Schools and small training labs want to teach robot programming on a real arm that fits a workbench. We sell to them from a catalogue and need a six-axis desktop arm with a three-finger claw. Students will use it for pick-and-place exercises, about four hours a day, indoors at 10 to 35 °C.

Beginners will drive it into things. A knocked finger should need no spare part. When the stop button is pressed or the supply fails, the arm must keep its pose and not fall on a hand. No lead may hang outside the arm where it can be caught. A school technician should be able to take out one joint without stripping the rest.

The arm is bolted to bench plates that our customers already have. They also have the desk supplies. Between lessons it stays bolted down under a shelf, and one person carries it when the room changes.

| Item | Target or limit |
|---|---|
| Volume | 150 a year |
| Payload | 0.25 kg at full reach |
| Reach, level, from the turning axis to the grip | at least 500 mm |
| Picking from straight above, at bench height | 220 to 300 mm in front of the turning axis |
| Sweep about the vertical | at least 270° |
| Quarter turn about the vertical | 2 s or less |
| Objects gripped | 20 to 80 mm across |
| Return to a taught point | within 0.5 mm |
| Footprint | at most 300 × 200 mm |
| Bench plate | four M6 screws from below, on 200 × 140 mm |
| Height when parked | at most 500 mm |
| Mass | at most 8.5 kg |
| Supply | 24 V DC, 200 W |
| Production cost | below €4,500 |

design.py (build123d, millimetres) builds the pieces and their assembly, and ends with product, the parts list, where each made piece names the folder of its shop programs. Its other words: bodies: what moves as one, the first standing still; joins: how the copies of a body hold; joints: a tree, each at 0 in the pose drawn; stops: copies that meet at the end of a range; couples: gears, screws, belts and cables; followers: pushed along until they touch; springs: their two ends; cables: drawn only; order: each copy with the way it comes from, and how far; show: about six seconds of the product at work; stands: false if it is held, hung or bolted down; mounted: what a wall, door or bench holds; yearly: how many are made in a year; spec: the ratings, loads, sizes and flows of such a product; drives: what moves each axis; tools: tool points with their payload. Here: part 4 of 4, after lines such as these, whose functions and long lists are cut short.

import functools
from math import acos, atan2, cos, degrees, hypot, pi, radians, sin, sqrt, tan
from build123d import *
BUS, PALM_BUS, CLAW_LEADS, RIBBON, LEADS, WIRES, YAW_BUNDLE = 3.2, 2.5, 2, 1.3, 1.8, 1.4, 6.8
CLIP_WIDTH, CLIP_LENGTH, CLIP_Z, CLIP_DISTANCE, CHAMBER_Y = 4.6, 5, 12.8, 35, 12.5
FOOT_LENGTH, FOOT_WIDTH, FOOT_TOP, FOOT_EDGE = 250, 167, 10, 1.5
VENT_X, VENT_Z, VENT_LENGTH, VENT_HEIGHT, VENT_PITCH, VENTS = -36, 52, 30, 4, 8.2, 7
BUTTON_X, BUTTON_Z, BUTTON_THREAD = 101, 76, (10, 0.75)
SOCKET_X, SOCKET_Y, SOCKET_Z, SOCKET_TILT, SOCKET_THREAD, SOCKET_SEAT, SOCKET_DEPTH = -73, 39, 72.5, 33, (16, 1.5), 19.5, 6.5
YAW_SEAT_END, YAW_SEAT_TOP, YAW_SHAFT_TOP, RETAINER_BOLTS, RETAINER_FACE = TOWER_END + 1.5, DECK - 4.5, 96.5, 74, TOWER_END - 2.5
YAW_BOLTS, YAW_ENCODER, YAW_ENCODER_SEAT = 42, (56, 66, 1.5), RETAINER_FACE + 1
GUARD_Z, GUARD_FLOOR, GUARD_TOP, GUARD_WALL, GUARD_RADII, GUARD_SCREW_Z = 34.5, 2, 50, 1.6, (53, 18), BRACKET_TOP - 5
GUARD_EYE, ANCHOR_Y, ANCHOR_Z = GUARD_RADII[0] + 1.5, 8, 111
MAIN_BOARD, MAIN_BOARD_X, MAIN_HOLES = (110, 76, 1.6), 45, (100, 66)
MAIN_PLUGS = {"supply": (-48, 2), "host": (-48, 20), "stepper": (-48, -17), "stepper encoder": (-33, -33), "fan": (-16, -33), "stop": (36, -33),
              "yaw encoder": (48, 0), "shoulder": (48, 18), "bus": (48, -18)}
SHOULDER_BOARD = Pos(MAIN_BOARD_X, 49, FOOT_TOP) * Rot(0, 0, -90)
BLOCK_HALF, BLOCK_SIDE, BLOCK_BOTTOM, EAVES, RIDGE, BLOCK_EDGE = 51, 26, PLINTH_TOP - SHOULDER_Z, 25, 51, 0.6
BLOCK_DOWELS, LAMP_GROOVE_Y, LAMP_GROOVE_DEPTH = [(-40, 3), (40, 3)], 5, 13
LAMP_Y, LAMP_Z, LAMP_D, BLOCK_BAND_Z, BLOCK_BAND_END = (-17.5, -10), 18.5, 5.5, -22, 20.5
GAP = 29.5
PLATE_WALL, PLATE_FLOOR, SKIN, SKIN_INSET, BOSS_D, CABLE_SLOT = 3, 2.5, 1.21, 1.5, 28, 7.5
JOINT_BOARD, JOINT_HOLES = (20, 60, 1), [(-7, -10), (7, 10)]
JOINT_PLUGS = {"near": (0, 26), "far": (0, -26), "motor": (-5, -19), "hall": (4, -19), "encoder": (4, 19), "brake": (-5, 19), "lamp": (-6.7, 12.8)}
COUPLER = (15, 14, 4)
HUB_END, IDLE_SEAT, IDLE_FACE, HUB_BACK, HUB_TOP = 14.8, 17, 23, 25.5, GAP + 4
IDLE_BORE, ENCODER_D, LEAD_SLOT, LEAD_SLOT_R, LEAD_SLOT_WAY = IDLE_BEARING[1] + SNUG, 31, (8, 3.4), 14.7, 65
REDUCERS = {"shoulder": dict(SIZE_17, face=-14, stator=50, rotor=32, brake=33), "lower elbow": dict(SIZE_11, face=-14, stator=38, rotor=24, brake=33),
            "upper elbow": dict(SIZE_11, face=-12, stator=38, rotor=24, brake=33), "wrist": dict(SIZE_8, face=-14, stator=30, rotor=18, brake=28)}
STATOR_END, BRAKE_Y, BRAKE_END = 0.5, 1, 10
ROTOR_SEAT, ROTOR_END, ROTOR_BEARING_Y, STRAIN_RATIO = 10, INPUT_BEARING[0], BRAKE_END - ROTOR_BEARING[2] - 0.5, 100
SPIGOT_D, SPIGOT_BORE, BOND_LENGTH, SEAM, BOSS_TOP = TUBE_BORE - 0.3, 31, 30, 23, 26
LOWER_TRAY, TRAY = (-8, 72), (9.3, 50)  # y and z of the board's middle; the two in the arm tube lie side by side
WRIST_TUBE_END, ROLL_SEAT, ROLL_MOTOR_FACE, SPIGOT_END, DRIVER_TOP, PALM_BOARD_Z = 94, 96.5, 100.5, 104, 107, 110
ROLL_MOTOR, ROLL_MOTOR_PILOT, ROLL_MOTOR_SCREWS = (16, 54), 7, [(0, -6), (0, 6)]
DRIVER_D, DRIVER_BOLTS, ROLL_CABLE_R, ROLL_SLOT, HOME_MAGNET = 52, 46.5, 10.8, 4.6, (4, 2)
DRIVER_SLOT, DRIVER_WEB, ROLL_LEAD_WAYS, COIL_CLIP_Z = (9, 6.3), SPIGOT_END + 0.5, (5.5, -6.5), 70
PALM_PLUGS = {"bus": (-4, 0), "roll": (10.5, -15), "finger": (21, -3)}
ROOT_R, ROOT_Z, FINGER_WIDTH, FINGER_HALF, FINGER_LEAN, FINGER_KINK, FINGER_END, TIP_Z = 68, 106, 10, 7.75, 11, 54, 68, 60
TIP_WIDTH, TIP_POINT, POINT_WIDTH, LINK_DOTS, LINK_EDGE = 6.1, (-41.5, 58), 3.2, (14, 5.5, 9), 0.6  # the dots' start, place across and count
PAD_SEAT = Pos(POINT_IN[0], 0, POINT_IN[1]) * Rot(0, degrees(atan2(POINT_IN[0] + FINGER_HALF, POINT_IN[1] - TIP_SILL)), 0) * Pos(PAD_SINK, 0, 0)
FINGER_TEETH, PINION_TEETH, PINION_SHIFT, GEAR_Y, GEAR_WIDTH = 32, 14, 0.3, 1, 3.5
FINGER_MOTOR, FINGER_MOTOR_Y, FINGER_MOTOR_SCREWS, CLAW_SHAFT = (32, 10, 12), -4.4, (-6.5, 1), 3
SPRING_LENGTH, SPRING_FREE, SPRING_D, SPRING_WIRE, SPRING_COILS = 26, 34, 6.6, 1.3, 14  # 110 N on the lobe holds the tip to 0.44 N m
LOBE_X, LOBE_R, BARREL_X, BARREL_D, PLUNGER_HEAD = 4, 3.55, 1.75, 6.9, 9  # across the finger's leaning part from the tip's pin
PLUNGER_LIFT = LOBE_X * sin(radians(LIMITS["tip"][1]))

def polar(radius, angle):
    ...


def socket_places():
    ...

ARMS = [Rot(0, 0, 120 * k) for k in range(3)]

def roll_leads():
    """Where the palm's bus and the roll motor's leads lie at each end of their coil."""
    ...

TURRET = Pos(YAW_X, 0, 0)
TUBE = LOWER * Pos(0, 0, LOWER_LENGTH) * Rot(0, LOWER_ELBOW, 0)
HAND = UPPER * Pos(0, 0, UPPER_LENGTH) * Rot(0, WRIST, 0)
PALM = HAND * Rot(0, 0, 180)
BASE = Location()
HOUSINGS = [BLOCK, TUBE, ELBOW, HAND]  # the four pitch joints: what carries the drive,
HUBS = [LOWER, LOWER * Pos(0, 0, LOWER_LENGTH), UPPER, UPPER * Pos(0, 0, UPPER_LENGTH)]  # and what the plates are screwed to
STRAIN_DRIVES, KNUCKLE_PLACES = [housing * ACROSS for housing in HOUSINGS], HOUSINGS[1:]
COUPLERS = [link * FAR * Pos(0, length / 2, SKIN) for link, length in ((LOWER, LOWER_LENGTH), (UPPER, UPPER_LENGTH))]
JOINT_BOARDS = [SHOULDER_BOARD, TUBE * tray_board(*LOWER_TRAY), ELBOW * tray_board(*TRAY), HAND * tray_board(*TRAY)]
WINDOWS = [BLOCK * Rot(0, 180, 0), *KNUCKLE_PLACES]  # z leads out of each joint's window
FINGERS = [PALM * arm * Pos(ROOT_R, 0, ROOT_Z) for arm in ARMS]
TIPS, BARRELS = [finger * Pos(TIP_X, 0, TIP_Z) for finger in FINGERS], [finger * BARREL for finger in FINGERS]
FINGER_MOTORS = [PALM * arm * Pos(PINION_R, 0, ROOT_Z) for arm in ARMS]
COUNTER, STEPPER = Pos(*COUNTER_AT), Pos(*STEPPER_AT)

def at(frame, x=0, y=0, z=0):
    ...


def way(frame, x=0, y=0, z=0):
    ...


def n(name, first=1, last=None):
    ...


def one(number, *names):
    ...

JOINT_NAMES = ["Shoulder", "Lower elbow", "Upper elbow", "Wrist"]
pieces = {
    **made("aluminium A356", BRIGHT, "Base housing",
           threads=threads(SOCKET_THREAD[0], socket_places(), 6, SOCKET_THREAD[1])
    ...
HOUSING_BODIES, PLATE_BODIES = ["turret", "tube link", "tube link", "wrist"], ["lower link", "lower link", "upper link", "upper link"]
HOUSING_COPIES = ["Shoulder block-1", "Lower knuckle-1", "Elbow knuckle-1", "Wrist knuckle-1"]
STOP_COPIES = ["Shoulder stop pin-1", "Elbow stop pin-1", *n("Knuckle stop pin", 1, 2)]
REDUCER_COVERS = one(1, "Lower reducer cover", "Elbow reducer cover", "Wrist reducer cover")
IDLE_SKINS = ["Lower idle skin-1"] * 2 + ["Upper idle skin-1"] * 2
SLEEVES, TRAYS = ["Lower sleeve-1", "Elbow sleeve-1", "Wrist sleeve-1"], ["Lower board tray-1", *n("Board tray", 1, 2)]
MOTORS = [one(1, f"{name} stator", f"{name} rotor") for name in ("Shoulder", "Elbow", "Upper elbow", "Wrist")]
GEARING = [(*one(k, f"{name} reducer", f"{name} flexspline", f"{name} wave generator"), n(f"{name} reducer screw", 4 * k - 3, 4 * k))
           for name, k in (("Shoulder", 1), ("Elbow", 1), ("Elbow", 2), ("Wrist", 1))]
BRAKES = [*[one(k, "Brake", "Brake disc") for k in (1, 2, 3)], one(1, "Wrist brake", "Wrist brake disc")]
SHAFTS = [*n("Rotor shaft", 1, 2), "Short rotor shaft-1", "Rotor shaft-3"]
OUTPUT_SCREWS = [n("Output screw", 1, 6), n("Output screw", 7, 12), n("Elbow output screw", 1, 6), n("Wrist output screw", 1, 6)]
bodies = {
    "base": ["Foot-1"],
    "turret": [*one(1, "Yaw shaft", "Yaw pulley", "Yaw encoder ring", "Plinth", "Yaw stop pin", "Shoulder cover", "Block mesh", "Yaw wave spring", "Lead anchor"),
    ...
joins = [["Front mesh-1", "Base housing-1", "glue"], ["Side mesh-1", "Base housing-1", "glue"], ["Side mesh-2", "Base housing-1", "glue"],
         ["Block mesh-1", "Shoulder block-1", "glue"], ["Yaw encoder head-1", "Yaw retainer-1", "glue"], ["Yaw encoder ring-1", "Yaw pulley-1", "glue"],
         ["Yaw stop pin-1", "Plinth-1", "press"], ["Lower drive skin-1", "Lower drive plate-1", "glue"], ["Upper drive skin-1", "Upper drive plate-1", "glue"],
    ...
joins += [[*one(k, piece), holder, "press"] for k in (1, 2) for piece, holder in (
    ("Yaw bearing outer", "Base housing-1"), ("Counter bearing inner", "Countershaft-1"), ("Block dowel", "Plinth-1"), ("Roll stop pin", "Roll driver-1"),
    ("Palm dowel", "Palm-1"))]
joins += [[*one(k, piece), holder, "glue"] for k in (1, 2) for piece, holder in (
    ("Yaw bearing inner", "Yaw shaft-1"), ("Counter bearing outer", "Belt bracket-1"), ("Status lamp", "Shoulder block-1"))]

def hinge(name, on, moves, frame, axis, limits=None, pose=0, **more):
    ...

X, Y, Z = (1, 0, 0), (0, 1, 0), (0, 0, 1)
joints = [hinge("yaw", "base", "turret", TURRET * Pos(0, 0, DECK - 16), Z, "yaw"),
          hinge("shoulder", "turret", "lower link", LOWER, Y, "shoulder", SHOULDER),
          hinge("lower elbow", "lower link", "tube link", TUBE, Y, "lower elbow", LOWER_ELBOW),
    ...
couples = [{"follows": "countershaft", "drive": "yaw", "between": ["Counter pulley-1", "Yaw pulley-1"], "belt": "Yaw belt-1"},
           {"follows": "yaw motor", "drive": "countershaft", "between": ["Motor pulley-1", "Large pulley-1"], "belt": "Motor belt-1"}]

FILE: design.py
for k, (housing, plate, holder, name) in enumerate(zip(HOUSING_BODIES, PLATE_BODIES, HOUSING_COPIES, JOINT_NAMES), 1):
    bodies[housing] += [holder, STOP_COPIES[k - 1], *one(k, "Idle bearing outer", "Idle retaining ring", "Joint encoder head", "Bus clip")]
    bodies[plate] += [*one(k, "Idle hub", "Hub dowel", "Cable bush", "Idle bearing inner", "Hub circlip", "Joint encoder ring"), *n("Hub screw", 4 * k - 3, 4 * k),
                      *n(f"{name} ring", 1, 2), *n(f"{name} cap", 1, 2), f"Bus clip-{k + 4}"]
    joins += [[f"Idle bearing outer-{k}", holder, "glue"], [*one(k, "Hub circlip", "Idle hub"), "snap"], [*one(k, "Hub dowel", "Idle hub"), "press"],
              [f"Joint encoder head-{k}", holder, "glue"], [*one(k, "Joint encoder ring", "Idle hub"), "glue"], [STOP_COPIES[k - 1], holder, "press"],
              [*one(k, "Cable bush", "Idle hub"), "glue"], [f"Idle retaining ring-{k}", holder, "snap"], [*one(k, "Idle bearing inner", "Idle hub"), "glue"],
              [f"Bus clip-{k}", holder, "glue"], [f"Bus clip-{k + 4}", IDLE_SKINS[k - 1], "glue"]]

    (winding, magnets), (reducer, flexspline, wave, screws), (brake, disc), shaft = (copies[k - 1] for copies in (MOTORS, GEARING, BRAKES, SHAFTS))
    spinning = f"{name.lower()} rotor"
    bodies[housing] += [reducer, winding, brake, *screws, *one(k, "Rotor bearing outer", "Input bearing outer")]
    bodies[plate] += [flexspline, f"Reducer plug-{k}", *OUTPUT_SCREWS[k - 1]]
    bodies[spinning] = [magnets, wave, shaft, disc, *one(k, "Rotor bearing inner", "Input bearing inner", "Generator washer", "Generator screw")]
    joins += [[winding, holder, "glue"], [brake, holder, "glue"], [magnets, shaft, "glue"], [f"Rotor bearing outer-{k}", brake, "press"],
              [f"Input bearing outer-{k}", reducer, "press"], [f"Rotor bearing inner-{k}", shaft, "glue"], [f"Input bearing inner-{k}", shaft, "glue"],
              [f"Reducer plug-{k}", flexspline, "press"]]
    joints += [hinge(spinning, housing, spinning, HOUSINGS[k - 1], Y)]
    couples += [{"follows": spinning, "drive": name.lower(), "ratio": STRAIN_RATIO * (-1) ** k, "between": [wave, flexspline], "unit": True}]

for k, (body, sleeve, tray) in enumerate(zip(HOUSING_BODIES[1:], SLEEVES, TRAYS), 1):
    inserts = n("Tray insert", 2 * k - 1, 2 * k)
    bodies[body] += [sleeve, tray, f"Knuckle dowel-{k}", f"Joint board-{k + 1}", *inserts, *n("Tray screw", 2 * k - 1, 2 * k), *n("Knuckle screw", 4 * k - 3, 4 * k),
                     *n("Joint board screw", 2 * k + 1, 2 * k + 2), REDUCER_COVERS[k - 1], f"Encoder shroud-{k}"]
    joins += [[cover, HOUSING_COPIES[k], "glue"] for cover in (REDUCER_COVERS[k - 1], f"Encoder shroud-{k}")]  # with silicone, which peels off for service
    joins += [[f"Knuckle dowel-{k}", sleeve, "press"], *[[insert, tray, "press"] for insert in inserts]]  # the inserts are set hot

for k in (1, 2, 3):
    bodies[f"finger {k}"] = [*one(k, "Finger link", "Finger gear", "Finger bush", "Tolerance ring", "Tip pin", "Tip spring"), f"Pin cap-{k + 3}"]
    bodies[f"tip {k}"] = one(k, "Finger tip", "Grip pad")
    bodies[f"plunger {k}"] = [f"Tip plunger-{k}"]
    bodies[f"finger motor {k}"] = one(k, "Finger gearmotor shaft", "Finger pinion", "Pinion bearing inner")
    joins += [[*one(k, "Finger bush", "Finger link"), "press"], [f"Pinion bearing outer-{k}", "Palm back-1", "glue"], [*one(k, "Grip pad", "Finger tip"), "glue"]]
    joins += [[*one(k, "Tolerance ring", piece), "press"] for piece in ("Finger link", "Finger gear")]
    joins += [[*one(k, piece, "Finger gearmotor shaft"), "glue"] for piece in ("Finger pinion", "Pinion bearing inner")]
    joints += [hinge(f"finger {k}", "claw", f"finger {k}", FINGERS[k - 1], Y, "finger"), hinge(f"tip {k}", f"finger {k}", f"tip {k}", TIPS[k - 1], Y, "tip"),
               hinge(f"finger motor {k}", "claw", f"finger motor {k}", FINGER_MOTORS[k - 1], Y),
               {**hinge(f"plunger {k}", f"finger {k}", f"plunger {k}", BARRELS[k - 1], (0, 0, -1)), "type": "slide", "range": [0, round(PLUNGER_LIFT, 2)]}]
    couples += [{"follows": f"finger motor {k}", "drive": f"finger {k}", "ratio": -FINGER_TEETH / PINION_TEETH, "between": one(k, "Finger pinion", "Finger gear")}]


# Order of assembly
# Screws and pin caps go in with medium thread lock, gears and plungers with grease. Each tube is bonded in a jig before anything goes into it.
# Each joint is wired on the bench, its plugs going edgewise through slot, window and hub; the arm is then joined by the bus's two couplers, before the idle plates go on.
# The leads in the base are plugged in while the foot hangs 100 below it, and the palm's bus while the wrist knuckle is out of its sleeve.
# Glue on a shaft or in a bearing's seat is retaining compound, which lets go when warmed; in the yaw bearings it sets under the spring's preload.

def put(copies, frame=BASE, direction=None, travel=60, **more):
    step = {"put": [copies] if isinstance(copies, str) else copies, **more}
    return {**step, "from": way(frame, *direction), "travel": travel} if direction else step


def group(name, *steps):
    return {"group": name, "steps": list(steps)}


def rings(name, k):
    return one(k, f"{name} bearing outer", f"{name} bearing inner")


DOWN, DRIVE, IDLE = (0, 0, -1), (0, -1, 0), Y


def joint_steps(k):
    """A pitch joint, from its idle bearing to its reducer."""
    (winding, magnets), (*gearing, screws), shaft = MOTORS[k - 1], GEARING[k - 1], SHAFTS[k - 1]
    return [put(rings("Idle", k), BASE, DRIVE), put(f"Idle retaining ring-{k}", BASE, DRIVE), put(f"Joint encoder head-{k}", BASE, IDLE, 15),
            group(f"hub {k}", put(f"Idle hub-{k}"), put(f"Hub dowel-{k}", BASE, IDLE, 10), put(f"Cable bush-{k}", BASE, IDLE, 20), put(f"Joint encoder ring-{k}", BASE, DRIVE, 15)),
            put(f"@hub {k}", BASE, IDLE, 20), put(f"Hub circlip-{k}", BASE, DRIVE), put(STOP_COPIES[k - 1], BASE, IDLE, 20), put(f"Bus clip-{k}", WINDOWS[k - 1], Z, 35),
            group(f"brake {k}", put(BRAKES[k - 1]), put(rings("Rotor", k), BASE, IDLE, 10)), put(f"@brake {k}", BASE, DRIVE, 45), put(winding, BASE, DRIVE, 35),
            group(f"rotor {k}", put(shaft), put(magnets, BASE, DRIVE, 25)), put(f"@rotor {k}", BASE, DRIVE, 45),
            group(f"reducer {k}", put(gearing), put(rings("Input", k), BASE, IDLE, 10)), put(f"@reducer {k}", BASE, DRIVE, 25), put(screws, BASE, DRIVE, 35),
            group(f"generator screw {k}", put(f"Generator screw-{k}"), put(f"Generator washer-{k}", BASE, IDLE, 8)), put(f"@generator screw {k}", BASE, DRIVE, 25),
            put(f"Reducer plug-{k}", BASE, DRIVE, 5)]


def knuckle_steps(k):
    """A knuckle is built whole, slides into its tube and is held by four screws; it comes off the same way."""
    frame, pair = KNUCKLE_PLACES[k - 1], (2 * k - 1, 2 * k)
    tray = group(f"tray {k}", put(TRAYS[k - 1]), put(n("Tray insert", *pair), BASE, IDLE, 5), put(f"Joint board-{k + 1}", BASE, IDLE, 25),
                 put(n("Joint board screw", 2 * k + 1, 2 * k + 2), BASE, IDLE, 8))
    return [group(f"knuckle {k}", put(HOUSING_COPIES[k]), *joint_steps(k + 1), put(REDUCER_COVERS[k - 1], BASE, DRIVE, 25), put(f"Encoder shroud-{k}", BASE, IDLE, 15),
                  tray, put(f"@tray {k}", frame, Z, 12), put(n("Tray screw", *pair), frame, Z, 10)),
            put(f"Knuckle dowel-{k}", frame, DOWN, 8), put(f"@knuckle {k}", frame, DOWN, 85), put(n("Knuckle screw", 4 * k - 3, 4 * k), frame, DOWN, 60)]


def drive_plate_steps(link, k):
    return [group(f"{link} drive plate", put(f"{link} drive plate-1"), put(f"{link} drive skin-1", BASE, IDLE, 5)), put(f"@{link} drive plate", BASE, DRIVE, 12),
            put(OUTPUT_SCREWS[k], BASE, DRIVE, 15)]


def idle_plate_steps(link, k):
    return [group(f"{link} idle skin", put(f"{link} idle skin-1"), put([f"Bus coupler-{k}", *n("Bus clip", 2 * k + 3, 2 * k + 4)], BASE, IDLE, 5)),
            put(f"@{link} idle skin", BASE, IDLE, 10), put(f"{link} idle plate-1", BASE, IDLE, 10), put(n("Hub screw", 8 * k - 7, 8 * k), BASE, IDLE, 20)]


def finger_steps(k):
    frame = FINGERS[k - 1]
    return [group(f"finger {k}", put(f"Finger link-{k}"), put(f"Finger bush-{k}", frame, IDLE, 12), put(f"Tolerance ring-{k}", frame, IDLE, 8), put(f"Finger gear-{k}", frame, IDLE, 8),
                  put(f"Tip spring-{k}", BARRELS[k - 1], Z, 50), put(f"Tip plunger-{k}", BARRELS[k - 1], Z, 50), put(f"Finger tip-{k}", frame, Z, 16),
                  put(f"Tip pin-{k}", frame, DRIVE, 12), put(f"Pin cap-{k + 3}", frame, IDLE, 6), put(f"Grip pad-{k}", TIPS[k - 1] * PAD_SEAT, (-1, 0, 0), 4)),
            put(f"@finger {k}", path=[way(frame, 1.05), way(frame, z=25)]), put(f"Root pin-{k}", frame, DRIVE, 25), put(f"Pin cap-{k}", frame, IDLE, 6)]


order = [
    put("Base housing-1"), put("Front mesh-1", BASE, (-1, 0, 0), 3), put("Side mesh-1", BASE, Y, 3), put("Side mesh-2", BASE, DRIVE, 3),
    put(one(1, "Connector", "Host connector"), socket_places()[0], Z, 25), put("Stop button-1", BASE, DRIVE, 22),
    put(rings("Yaw", 1), BASE, DOWN, 90), put("Yaw spacer-1", BASE, DOWN, 90), put(rings("Yaw", 2), BASE, DOWN, 70), put("Yaw shim-1", BASE, DOWN, 70),
    group("retainer", put("Yaw retainer-1"), put("Yaw encoder head-1", BASE, DOWN, 5)), put("@retainer", BASE, DOWN), put(n("Retainer screw", 1, 4), BASE, DOWN),
    put("Yaw shaft-1", BASE, Z, 35),
    group("yaw pulley", put("Yaw pulley-1"), put("Yaw encoder ring-1", BASE, Z, 12), put("Yaw wave spring-1", BASE, Z, 8)),
    put("@yaw pulley", BASE, DOWN), put(n("Pulley screw", 1, 2), BASE, DOWN),
    group("turret", put("Plinth-1"), put("Yaw stop pin-1", BASE, DOWN, 10), put(n("Block dowel", 1, 2), BASE, Z, 10),
          group("shoulder", put("Shoulder block-1"), *joint_steps(1), put("Block mesh-1", path=[[-3, 0, 0], [0, -55, 0]]), put(n("Status lamp", 1, 2), BASE, X, 6),
                put("Shoulder cover-1", BASE, DRIVE, 20), put(n("Shoulder cover screw", 1, 3), BASE, DRIVE, 10)),
          put("@shoulder", BASE, Z, 10), put(n("Block screw", 1, 4), BASE, DOWN), put("Lead anchor-1", BASE, DOWN, 25), put("Cable tie-2", in_place="tied")),
    put("@turret", BASE, Z, 10), put(n("Plinth screw", 1, 6), BASE, DOWN, 100),
    group("yaw drive", put("Belt bracket-1"), group("countershaft", put("Countershaft-1"), put(rings("Counter", 1), BASE, DOWN, 30), put(rings("Counter", 2), BASE, Z, 25)),
          put("@countershaft", BASE, Z, 40),
          put(["Yaw motor-1", "Yaw motor shaft-1"], BASE, DOWN, 35), put(n("Yaw motor screw", 1, 4), BASE, Z, 12), put("Counter pulley-1", BASE, DOWN, 22),
          put(["Large pulley-1", "Motor pulley-1"], BASE, Z, 20), put(n("Set screw", 1, 3), BASE, X, 8), put("Motor belt-1", in_place="wound"),
          put("Fan-1", BASE, DRIVE, 5), put(n("Fan screw", 1, 2), BASE, DRIVE, 16)),
    put("@yaw drive", path=[[0, 0, -0.5], [-1.5, 0, 0], [0, 0, -80]]), put(n("Bracket screw", 1, 3), BASE, DOWN, 65), put("Yaw belt-1", in_place="wound"),
    put("Belt guard-1", BASE, DOWN), put(n("Guard screw", 1, 2), BASE, DOWN, 65), put("Cable tie-1", in_place="tied"),
    group("foot", put("Foot-1"), put("Main board-1", BASE, Z, 10), put(n("Main board screw", 1, 4), BASE, Z, 10), put("Joint board-1", BASE, Z, 10),
          put(n("Joint board screw", 1, 2), BASE, Z, 10)),
    put("@foot", BASE, DOWN, 100), put(n("Foot screw", 1, 8), BASE, DOWN, 20),

    *drive_plate_steps("Lower", 0),
    group("tube link", put("Lower sleeve-1"), put("Arm tube-1", TUBE, Z, 35), put("Elbow sleeve-1", TUBE, Z, 35), *knuckle_steps(1), *knuckle_steps(2)),
    put("@tube link", BASE, IDLE, 80), put(OUTPUT_SCREWS[1], BASE, DRIVE, 15), *idle_plate_steps("Lower", 1),
    *drive_plate_steps("Upper", 2),
    group("wrist", put("Roll spigot-1"), put("Wrist tube-1", HAND, DOWN, 35), put("Wrist sleeve-1", HAND, DOWN, 35), put("Home magnet-1", HAND, Z, 5),
          group("roll motor", put(one(1, "Roll gearmotor", "Roll gearmotor shaft")), put("Coil clip-1", HAND, X, 5)), put("@roll motor", HAND, DOWN, 90),
          put(n("Roll motor screw", 1, 2), HAND, Z, 10),
          group("palm back", put("Palm back-1"), put(rings("Roll", 1), HAND, Z, 8),
                *[step for k in (1, 2, 3) for step in (
                    group(f"finger motor {k}", put(one(k, "Finger gearmotor", "Finger gearmotor shaft")), put(f"Finger pinion-{k}", FINGERS[k - 1], IDLE, 6)),
                    put(f"@finger motor {k}", path=[way(FINGERS[k - 1], y=-4), way(HAND, z=15)]), put(rings("Pinion", k), FINGERS[k - 1], IDLE, 6))],
                put(n("Finger motor screw", 1, 6), HAND, DOWN, 10)),
          put("@palm back", HAND, Z, 15), put("Roll circlip-1", HAND, Z, 10),
          group("driver", put("Roll driver-1"), put(n("Roll stop pin", 1, 2), HAND, Z, 8)), put("@driver", HAND, Z, 15), put(n("Driver screw", 1, 3), HAND, Z, 15),
          put("Lead grommet-1", HAND, Z, 10), put("Palm board-1", HAND, Z, 8), put(n("Palm board screw", 1, 3), HAND, Z, 8),
          group("palm", put("Palm-1"), put(n("Palm dowel", 1, 2), HAND, DOWN, 8), group("light", put("Bezel-1"), put("Lens-1", HAND, DOWN, 10)), put("@light", HAND, Z, 6)),
          put("@palm", HAND, Z, 22), put(n("Palm screw", 1, 6), HAND, DOWN, 12), *[step for k in (1, 2, 3) for step in finger_steps(k)], *knuckle_steps(3)),
    put("@wrist", BASE, IDLE, 80), put(OUTPUT_SCREWS[3], BASE, DRIVE, 15), *idle_plate_steps("Upper", 2),
    *[put([f"{name} {piece}-{k}" for name in JOINT_NAMES], BASE, side, 12) for piece in ("ring", "cap") for k, side in ((1, DRIVE), (2, IDLE))],
]

# Electrics
# Supply: 24 V 8 A from a desk supply, by the L-coded plug at the rear and a transistor that blocks a reversed supply, to the main board.
#   The host's socket is A-coded and of the other gender, so neither cable fits the other's place.
# Rails from the main board:
#   24 V logic, fuse 1.5 A: the converters of all boards (5 V and 3.3 V) and the fan. It stays live during a stop, so no position is lost.
#   24 V drives, behind two relays in series (16 A each), with a fuse for the stepper (1.5 A), the shoulder (2.5 A) and the arm (3 A).
#     Each relay's coil runs through its own contact of the stop button. The controller closes them only if it reads both contacts shut and the rail dead:
#     the first, then a small relay on the second contact, which charges the rail through a resistor and a resettable fuse, then the second.
#   24 V brakes, 0.5 A: from the logic rail through the stop button itself, so that the brakes close whatever the controllers do.
# Bus, 6 cores of AWG 24 (drives, ground, logic, brakes, CAN high and low): main board to joint board 1, and main board, joint boards 2 to 4, palm board.
#   The last stretch has 5 cores of AWG 26. Only the bus crosses the pitch joints. Each board clocks CAN from a resonator.
# Main board: yaw stepper (TMC2209, 1.5 A) and its encoder, yaw ring encoder, fan, stop button, RS-485 to the host's socket (its pins bear 70 V).
# Joint boards 1 to 4: shoulder, lower elbow, upper elbow and wrist motor (DRV8313, 2.5 A) with Hall sensors, brake and ring encoder; board 1 also lights the two lamps.
#   The motors are wound for their low speeds: at peak torque they take 2.1, 1.3, 0.8 and 0.8 A. Phases and brakes have AWG 28, sensors AWG 30.
# Palm board: roll motor and three finger motors (5 V 3 A from the drives' rail, 2 x DRV8411, 0.6 A each) with their encoders on 3.3 V, and the palm light.
#   At power-up the roll finds its zero by a Hall switch over the home magnet, and the fingers open at low current against the floors of their forks;
#   they do so again after a clutch has slipped.
# Sockets of one board that take the same plug have the same supply pins; stepper, its encoder and stop button, and brake and lamps, each have a series of their own.
# Each lead that crosses a joint is gripped on both sides of it, so that no plug takes the twist.
# All leads in the arm are loose, finely stranded FEP cores without a jacket, which twist freely; d is that of the bundle. Plugs are left out

def cable(d, *legs):
    """Each leg is a body, a frame, and corners in that frame. The corners are rounded."""
    corners = [(body, (frame * Pos(*point)).position) for body, frame, *points in legs for point in points]
    heads = [(b[1] - a[1]).normalized() for a, b in zip(corners, corners[1:])]
    through = [(*corners[0], heads[0])]
    for (body, corner), before, after in zip(corners[1:], heads, heads[1:]):
        radius, half = 3.1 * d, radians(before.get_angle(after)) / 2
        middle = corner + (after - before).normalized() * radius * (1 / cos(half) - 1)
        through += [(body, corner - before * radius * tan(half), before), (body, middle, (before + after).normalized()), (body, corner + after * radius * tan(half), after)]
    through.append((*corners[-1], heads[-1]))
    return {"d": d, "finish": "black rubber", "through": [[body, *([round(v, 3) for v in vector] for vector in vectors)] for body, *vectors in through]}


def main_plug(name, *offsets):
    return ("base", Pos(MAIN_BOARD_X, 0, FOOT_TOP + MAIN_BOARD[2]) * Pos(*MAIN_PLUGS[name]), *offsets)


def in_base(*points):
    return ("base", BASE, *points)


def from_socket(k):
    """Out of a connector's back, and down to the foot."""
    place = socket_places()[k] * Pos(0, 0, -SOCKET_DEPTH)
    bend = at(place, z=-5)
    return in_base(at(place), bend, (*bend[:2], 15.5))


def joint_plug(k, name, *offsets):
    return (["base", *HOUSING_BODIES[1:]][k - 1], JOINT_BOARDS[k - 1] * Pos(*JOINT_PLUGS[name], JOINT_BOARD[2]), *offsets)


def in_joint(k, *points):
    return (HOUSING_BODIES[k - 1], HOUSINGS[k - 1], *points)


def hub_way(k):
    """Along the axis of a pitch joint, from the housing's chamber through the clip on the idle skin to the coupler."""
    plate, side = PLATE_BODIES[k - 1], (-1) ** k
    return [in_joint(k, (0, CHAMBER_Y, 0)), (plate, HUBS[k - 1], (0, CHANNEL_Y, 0)), (plate, HUBS[k - 1], (0, GAP + SKIN + CLIP_WIDTH / 2, side * (10 - CLIP_DISTANCE))),
            (plate, COUPLERS[(k - 1) // 2], (0, side * COUPLER[1] / 2, CLIP_WIDTH / 2))]


def knuckle_leads(k):
    """Phases, Hall sensors and brake leave over the brake's rim, the encoder by its slot; all rise through the window and lie along the board."""
    rim, (x, z), past = list(REDUCERS.values())[k - 1]["brake"] / 2, polar(LEAD_SLOT_R - 0.4, LEAD_SLOT_WAY), (CLIP_WIDTH + LEADS) / 2 + 0.1
    starts = {"motor": (-past, STATOR_END, rim + 0.7), "hall": (past, STATOR_END, rim + 0.7), "brake": (-5, BRAKE_Y + 2, rim), "encoder": (x, IDLE_FACE, z)}
    rise = lambda x, z: [(x, LANE_Y, z), *[(x, LANE_Y, BOSS_TOP)] * (k == 2)]
    over = lambda name, x: [(x - JOINT_PLUGS[name][0], 7, 3.1), (0, 0, 1.5)]
    return [cable(WIRES if name == "brake" else LEADS, in_joint(k, start, *rise(min(start[0], 5), start[2])), joint_plug(k, name, *over(name, min(start[0], 5))))
            for name, start in starts.items()]


def yaw_way(d, y, height):
    """From the anchor's tie to the guard's, with a bow that takes the twist. Leads of one thickness lie in a row, each at its y."""
    x = YAW_ROWS[d]
    return [("turret", TURRET, (x, ANCHOR_Y + y, ANCHOR_Z - 9), (x - 5, ANCHOR_Y / 2 + y, 72)), ("base", TURRET, (x, y, GUARD_Z + 7), (x, y, height))]


def shoulder_lead(d, name, y, lane, *points, beside=0):
    """Down the yaw shaft, in a loop over the main board, and back along its lane to joint board 1."""
    height, (x_plug, y_plug, z_plug) = LOOP_HEIGHTS[d], at(SHOULDER_BOARD, JOINT_PLUGS[name][0] + beside, JOINT_PLUGS[name][1], JOINT_BOARD[2] + 1.5)
    loop = [(68 - y / 2, y), (104 - y, 34 + y / 2), (104 - y, lane), (x_plug + 12, lane), (x_plug, y_plug)]
    return cable(d, in_joint(1, *points), *yaw_way(d, y, height), in_base(*[(*corner, height) for corner in loop], (x_plug, y_plug, z_plug)))


def roll_coil(lead):
    """From the coil clip to the grommet: a loose coil round the roll motor, which winds and unwinds by a third of a turn."""
    corners = []
    for k in range(COIL_CORNERS + 1):
        angle, z = ROLL_LEAD_WAYS[lead] - 360 * COIL_TURNS * k / COIL_CORNERS, COIL_END - COIL_RISE * (COIL_CORNERS - k) - 2.4 * lead
        corners.append(("wrist" if k < 5 else "claw", HAND, (*polar(COIL_R if 0 < k < COIL_CORNERS else ROLL_CABLE_R, angle), z)))
    return corners


CHANNEL_Y, LANE_Y = GAP + SKIN + 3, 13.4
YAW_ROWS, LOOP_HEIGHTS = {BUS: -1.8, LEADS: 0.7, WIRES: 2.3}, {BUS: 20, LEADS: 24.5, WIRES: 26.2}
COIL_R, COIL_TURNS, COIL_CORNERS, COIL_RISE, COIL_END = 13.8, 1.5, 8, 0.9, 93.5
(BUS_AT, _), (MOTOR_LEADS_AT, _) = roll_leads()
cables = [
    # base: each lead has a service loop, which lies lower than the belt guard
    cable(4.5, from_socket(0), in_base((-100, -SOCKET_Y, 16), (-100, 2, 16)), main_plug("supply", (-4, 0, 4.4))),
    cable(3.5, from_socket(1), in_base((-100, 46, 15), (-100, 20, 15)), main_plug("host", (-4, 0, 3.4))),
    cable(3, in_base((-26, -11, 26), (-26, -1, 26), (-85, -1, 26), (-85, -7, 7.5), (-36, -7, 7.5)), main_plug("stepper", (-16, 0, 3.4), (-4, 0, 3.4))),
    cable(2.2, ("base", STEPPER, (-11, -13, 15)), in_base((-82, -45, 12), (-82, -60, 12)), main_plug("stepper encoder", (0, -22, 3), (0, -3, 3))),
    *[cable(1.2, in_base((VENT_X + 20, -65 + x, 26), (0, -62 + x, 26), (10, -61 + x, 6), (76 - x, -61 + x, 6), (76 - x, -51 - x, 6)), main_plug("fan", (-x, -18 - x, -5.6),
           (-x, -9, 3), (-x, -3, 3))) for x in (-0.7, 0.7)],
    cable(2.8, in_base((BUTTON_X, -61, BUTTON_Z), (BUTTON_X, -51, BUTTON_Z), (BUTTON_X, -51, 27), (36, -60, 27), (36, -46, 14.6)), main_plug("stop", (0, -13, 3), (0, -3, 3))),
    cable(LEADS, ("base", TURRET, (YAW_ENCODER[1] / 2, 0, RETAINER_FACE - 1), (GUARD_EYE, 0, RETAINER_FACE - 1), (GUARD_EYE, 0, 31)),
          in_base((90, 58, 31), (108, 58, 31), (108, 0, 31)), main_plug("yaw encoder", (0, 0, 19.4), (0, 0, 4))),

    # the bus; between boards 2 and 3 its cores lie side by side, folded so that either knuckle comes out before it is unplugged
    cable(BUS, main_plug("shoulder", (4, 0, 3), (17, 0, 3), (17, 31, 1)), joint_plug(1, "near", (0, 3, 1.6))),
    cable(BUS, *hub_way(1)[::-1], in_joint(1, (0, CHAMBER_Y, -22), (YAW_ROWS[BUS], ANCHOR_Y, -36)), *yaw_way(BUS, 0, LOOP_HEIGHTS[BUS]),
          in_base((62, 0, LOOP_HEIGHTS[BUS]), (62, -56, LOOP_HEIGHTS[BUS])), main_plug("bus", (17, -38, 7), (17, 0, 3), (4, 0, 3))),
    cable(BUS, *hub_way(2)[::-1], in_joint(2, (0, CHAMBER_Y, 24)), joint_plug(2, "near", (0, 10.5, 1.6), (0, 3, 1.6))),
    *[cable(RIBBON, joint_plug(2, "far", (x, -3, 1), (x, -14, 1), (x, -14, 9.6)), joint_plug(3, "far", (-x, -17, -7.7), (-x, -17, 1), (-x, -3, 1)))
      for x in (RIBBON * (core - 2.5) for core in range(6))],
    *[cable(BUS, *hub_way(k)[::-1], joint_plug(k, "near", (0, 3, CHAMBER_Y - TRAY[0] - JOINT_BOARD[2]))) for k in (3, 4)],
    # its service loop passes under the roll motor
    cable(PALM_BUS, joint_plug(4, "far", (0, -3, 1.3), (0, -11, 1.3)), ("wrist", HAND, (-13.2, 2.5, 87), (-13.2, 2.5, 36), (*BUS_AT, 36)), *roll_coil(0),
          ("claw", PALM, (*BUS_AT, PALM_BOARD_Z + 4.2), (PALM_PLUGS["bus"][0] + 3, 0, PALM_BOARD_Z + 2.4))),

    # shoulder: phases, Hall sensors, brake, encoder, lamps
    shoulder_lead(LEADS, "motor", -LEADS, 51, (YAW_ROWS[LEADS], STATOR_END, -23), (YAW_ROWS[LEADS], ANCHOR_Y - LEADS, -23)),
    shoulder_lead(LEADS, "hall", 0, 49, (YAW_ROWS[LEADS], STATOR_END, -20), (YAW_ROWS[LEADS], ANCHOR_Y, -20)),
    shoulder_lead(WIRES, "brake", WIRES, 53, (YAW_ROWS[WIRES], BRAKE_Y + 2, -17.2), (YAW_ROWS[WIRES], ANCHOR_Y + WIRES, -17.2)),
    shoulder_lead(LEADS, "encoder", LEADS, 47, (6, IDLE_FACE, -13), (6, LANE_Y, -13), (6, LANE_Y, -24), (YAW_ROWS[LEADS], ANCHOR_Y + LEADS, -38)),
    *[shoulder_lead(WIRES, "lamp", -WIRES * k, 56 + 2 * k, (BLOCK_HALF - 2.5, y, LAMP_Z), (37, y, LAMP_Z), (37, y, 8), (35, LAMP_GROOVE_Y + side, -12), (35, LAMP_GROOVE_Y + side, -34),
                    (12, LAMP_GROOVE_Y + side, -34), (YAW_ROWS[WIRES], ANCHOR_Y - WIRES * k, -34), beside=side) for k, y, side in zip((1, 0), LAMP_Y, (-1, 1))],

    *[lead for k in (2, 3, 4) for lead in knuckle_leads(k)],

    # claw
    cable(CLAW_LEADS, ("wrist", HAND, (ROLL_MOTOR[0] / 2 + 1, -2, ROLL_MOTOR_FACE - ROLL_MOTOR[1] + 3), (*MOTOR_LEADS_AT, COIL_CLIP_Z - 5)), *roll_coil(1),
          ("claw", PALM, (*MOTOR_LEADS_AT, PALM_BOARD_Z + 2.7), (*PALM_PLUGS["roll"], PALM_BOARD_Z + 2.4))),
    *[cable(CLAW_LEADS, ("claw", PALM * arm, (31, FINGER_MOTOR_Y, ROOT_Z + 7.3), (*PALM_PLUGS["finger"], PALM_BOARD_Z + 2.4))) for arm in ARMS],
]

product = {
    "name": "Desktop robot arm with three-finger claw",
    "yearly": 150,
    "pieces": pieces,
    "bodies": bodies,
    "joins": joins,
    "joints": joints,
    "couples": couples,
    "stops": [{"joint": f"{joint} {k}", "at": end, "between": one(k, piece, "Finger link")} for k in (1, 2, 3)
              for joint, end, piece in (("tip", 0, "Finger tip"), ("plunger", round(PLUNGER_LIFT, 2), "Tip plunger"))],
    "followers": [{"joint": f"plunger {k}", "between": one(k, "Tip plunger", "Finger tip"), "toward": -1} for k in (1, 2, 3)],
    "springs": [{"copy": f"Tip spring-{k}", "from": [f"finger {k}", at(barrel, z=-PLUNGER_HEAD - SPRING_LENGTH)], "to": [f"plunger {k}", at(barrel, z=-PLUNGER_HEAD)]}
                for k, barrel in enumerate(BARRELS, 1)],
    "drives": [{"joint": "yaw", "by": ["Yaw motor-1", "Yaw motor shaft-1"], "rated": 4, "peak": 6, "speed": 60},
               {"joint": "shoulder", "by": MOTORS[0], "rated": 12.8, "peak": 24, "speed": 45, "brake": True},
               {"joint": "lower elbow", "by": MOTORS[1], "rated": 8.4, "peak": 11, "speed": 60, "brake": True},
               {"joint": "upper elbow", "by": MOTORS[2], "rated": 4.4, "peak": 5.5, "speed": 60, "brake": True},
               {"joint": "wrist", "by": MOTORS[3], "rated": 2, "peak": 2.8, "speed": 90, "brake": True},
               {"joint": "roll", "by": ["Roll gearmotor-1", "Roll gearmotor shaft-1"], "rated": 0.3, "peak": 0.45, "speed": 120},
               *[{"joint": f"finger {k}", "by": one(k, "Finger gearmotor", "Finger gearmotor shaft"), "rated": 0.75, "peak": 0.9, "speed": 60} for k in (1, 2, 3)]],
    "tools": [{"on": "Finger tip-1", "at": at(TIPS[0], TIP_POINT[0], 0, TIP_POINT[1]), "payload_kg": 0.25}],
    "cables": cables,
    "order": order,
    "stands": False,
    "mounted": ["Foot-1"],
    "show": [{"move": {"finger 1": 25, "finger 2": 25, "finger 3": 25, "yaw": -35}, "seconds": 1},
             {"move": {"shoulder": 50, "lower elbow": -11, "upper elbow": 10, "wrist": -5}, "seconds": 1.4},
             {"move": {"finger 1": -14, "finger 2": -14, "finger 3": -14}, "seconds": 0.7},
             {"move": {"shoulder": 20, "lower elbow": -35, "upper elbow": 0, "wrist": 15, "yaw": 50, "roll": 120}, "seconds": 1.6},
             {"move": {"finger 1": 20, "finger 2": 20, "finger 3": 20}, "seconds": 0.6},
             {"move": {name: 0 for name in ("yaw", "shoulder", "lower elbow", "upper elbow", "wrist", "roll", "finger 1", "finger 2", "finger 3")}, "seconds": 1.2}],
    "spec": {"grams": 6900, "volts": 24, "watts": 200},
}
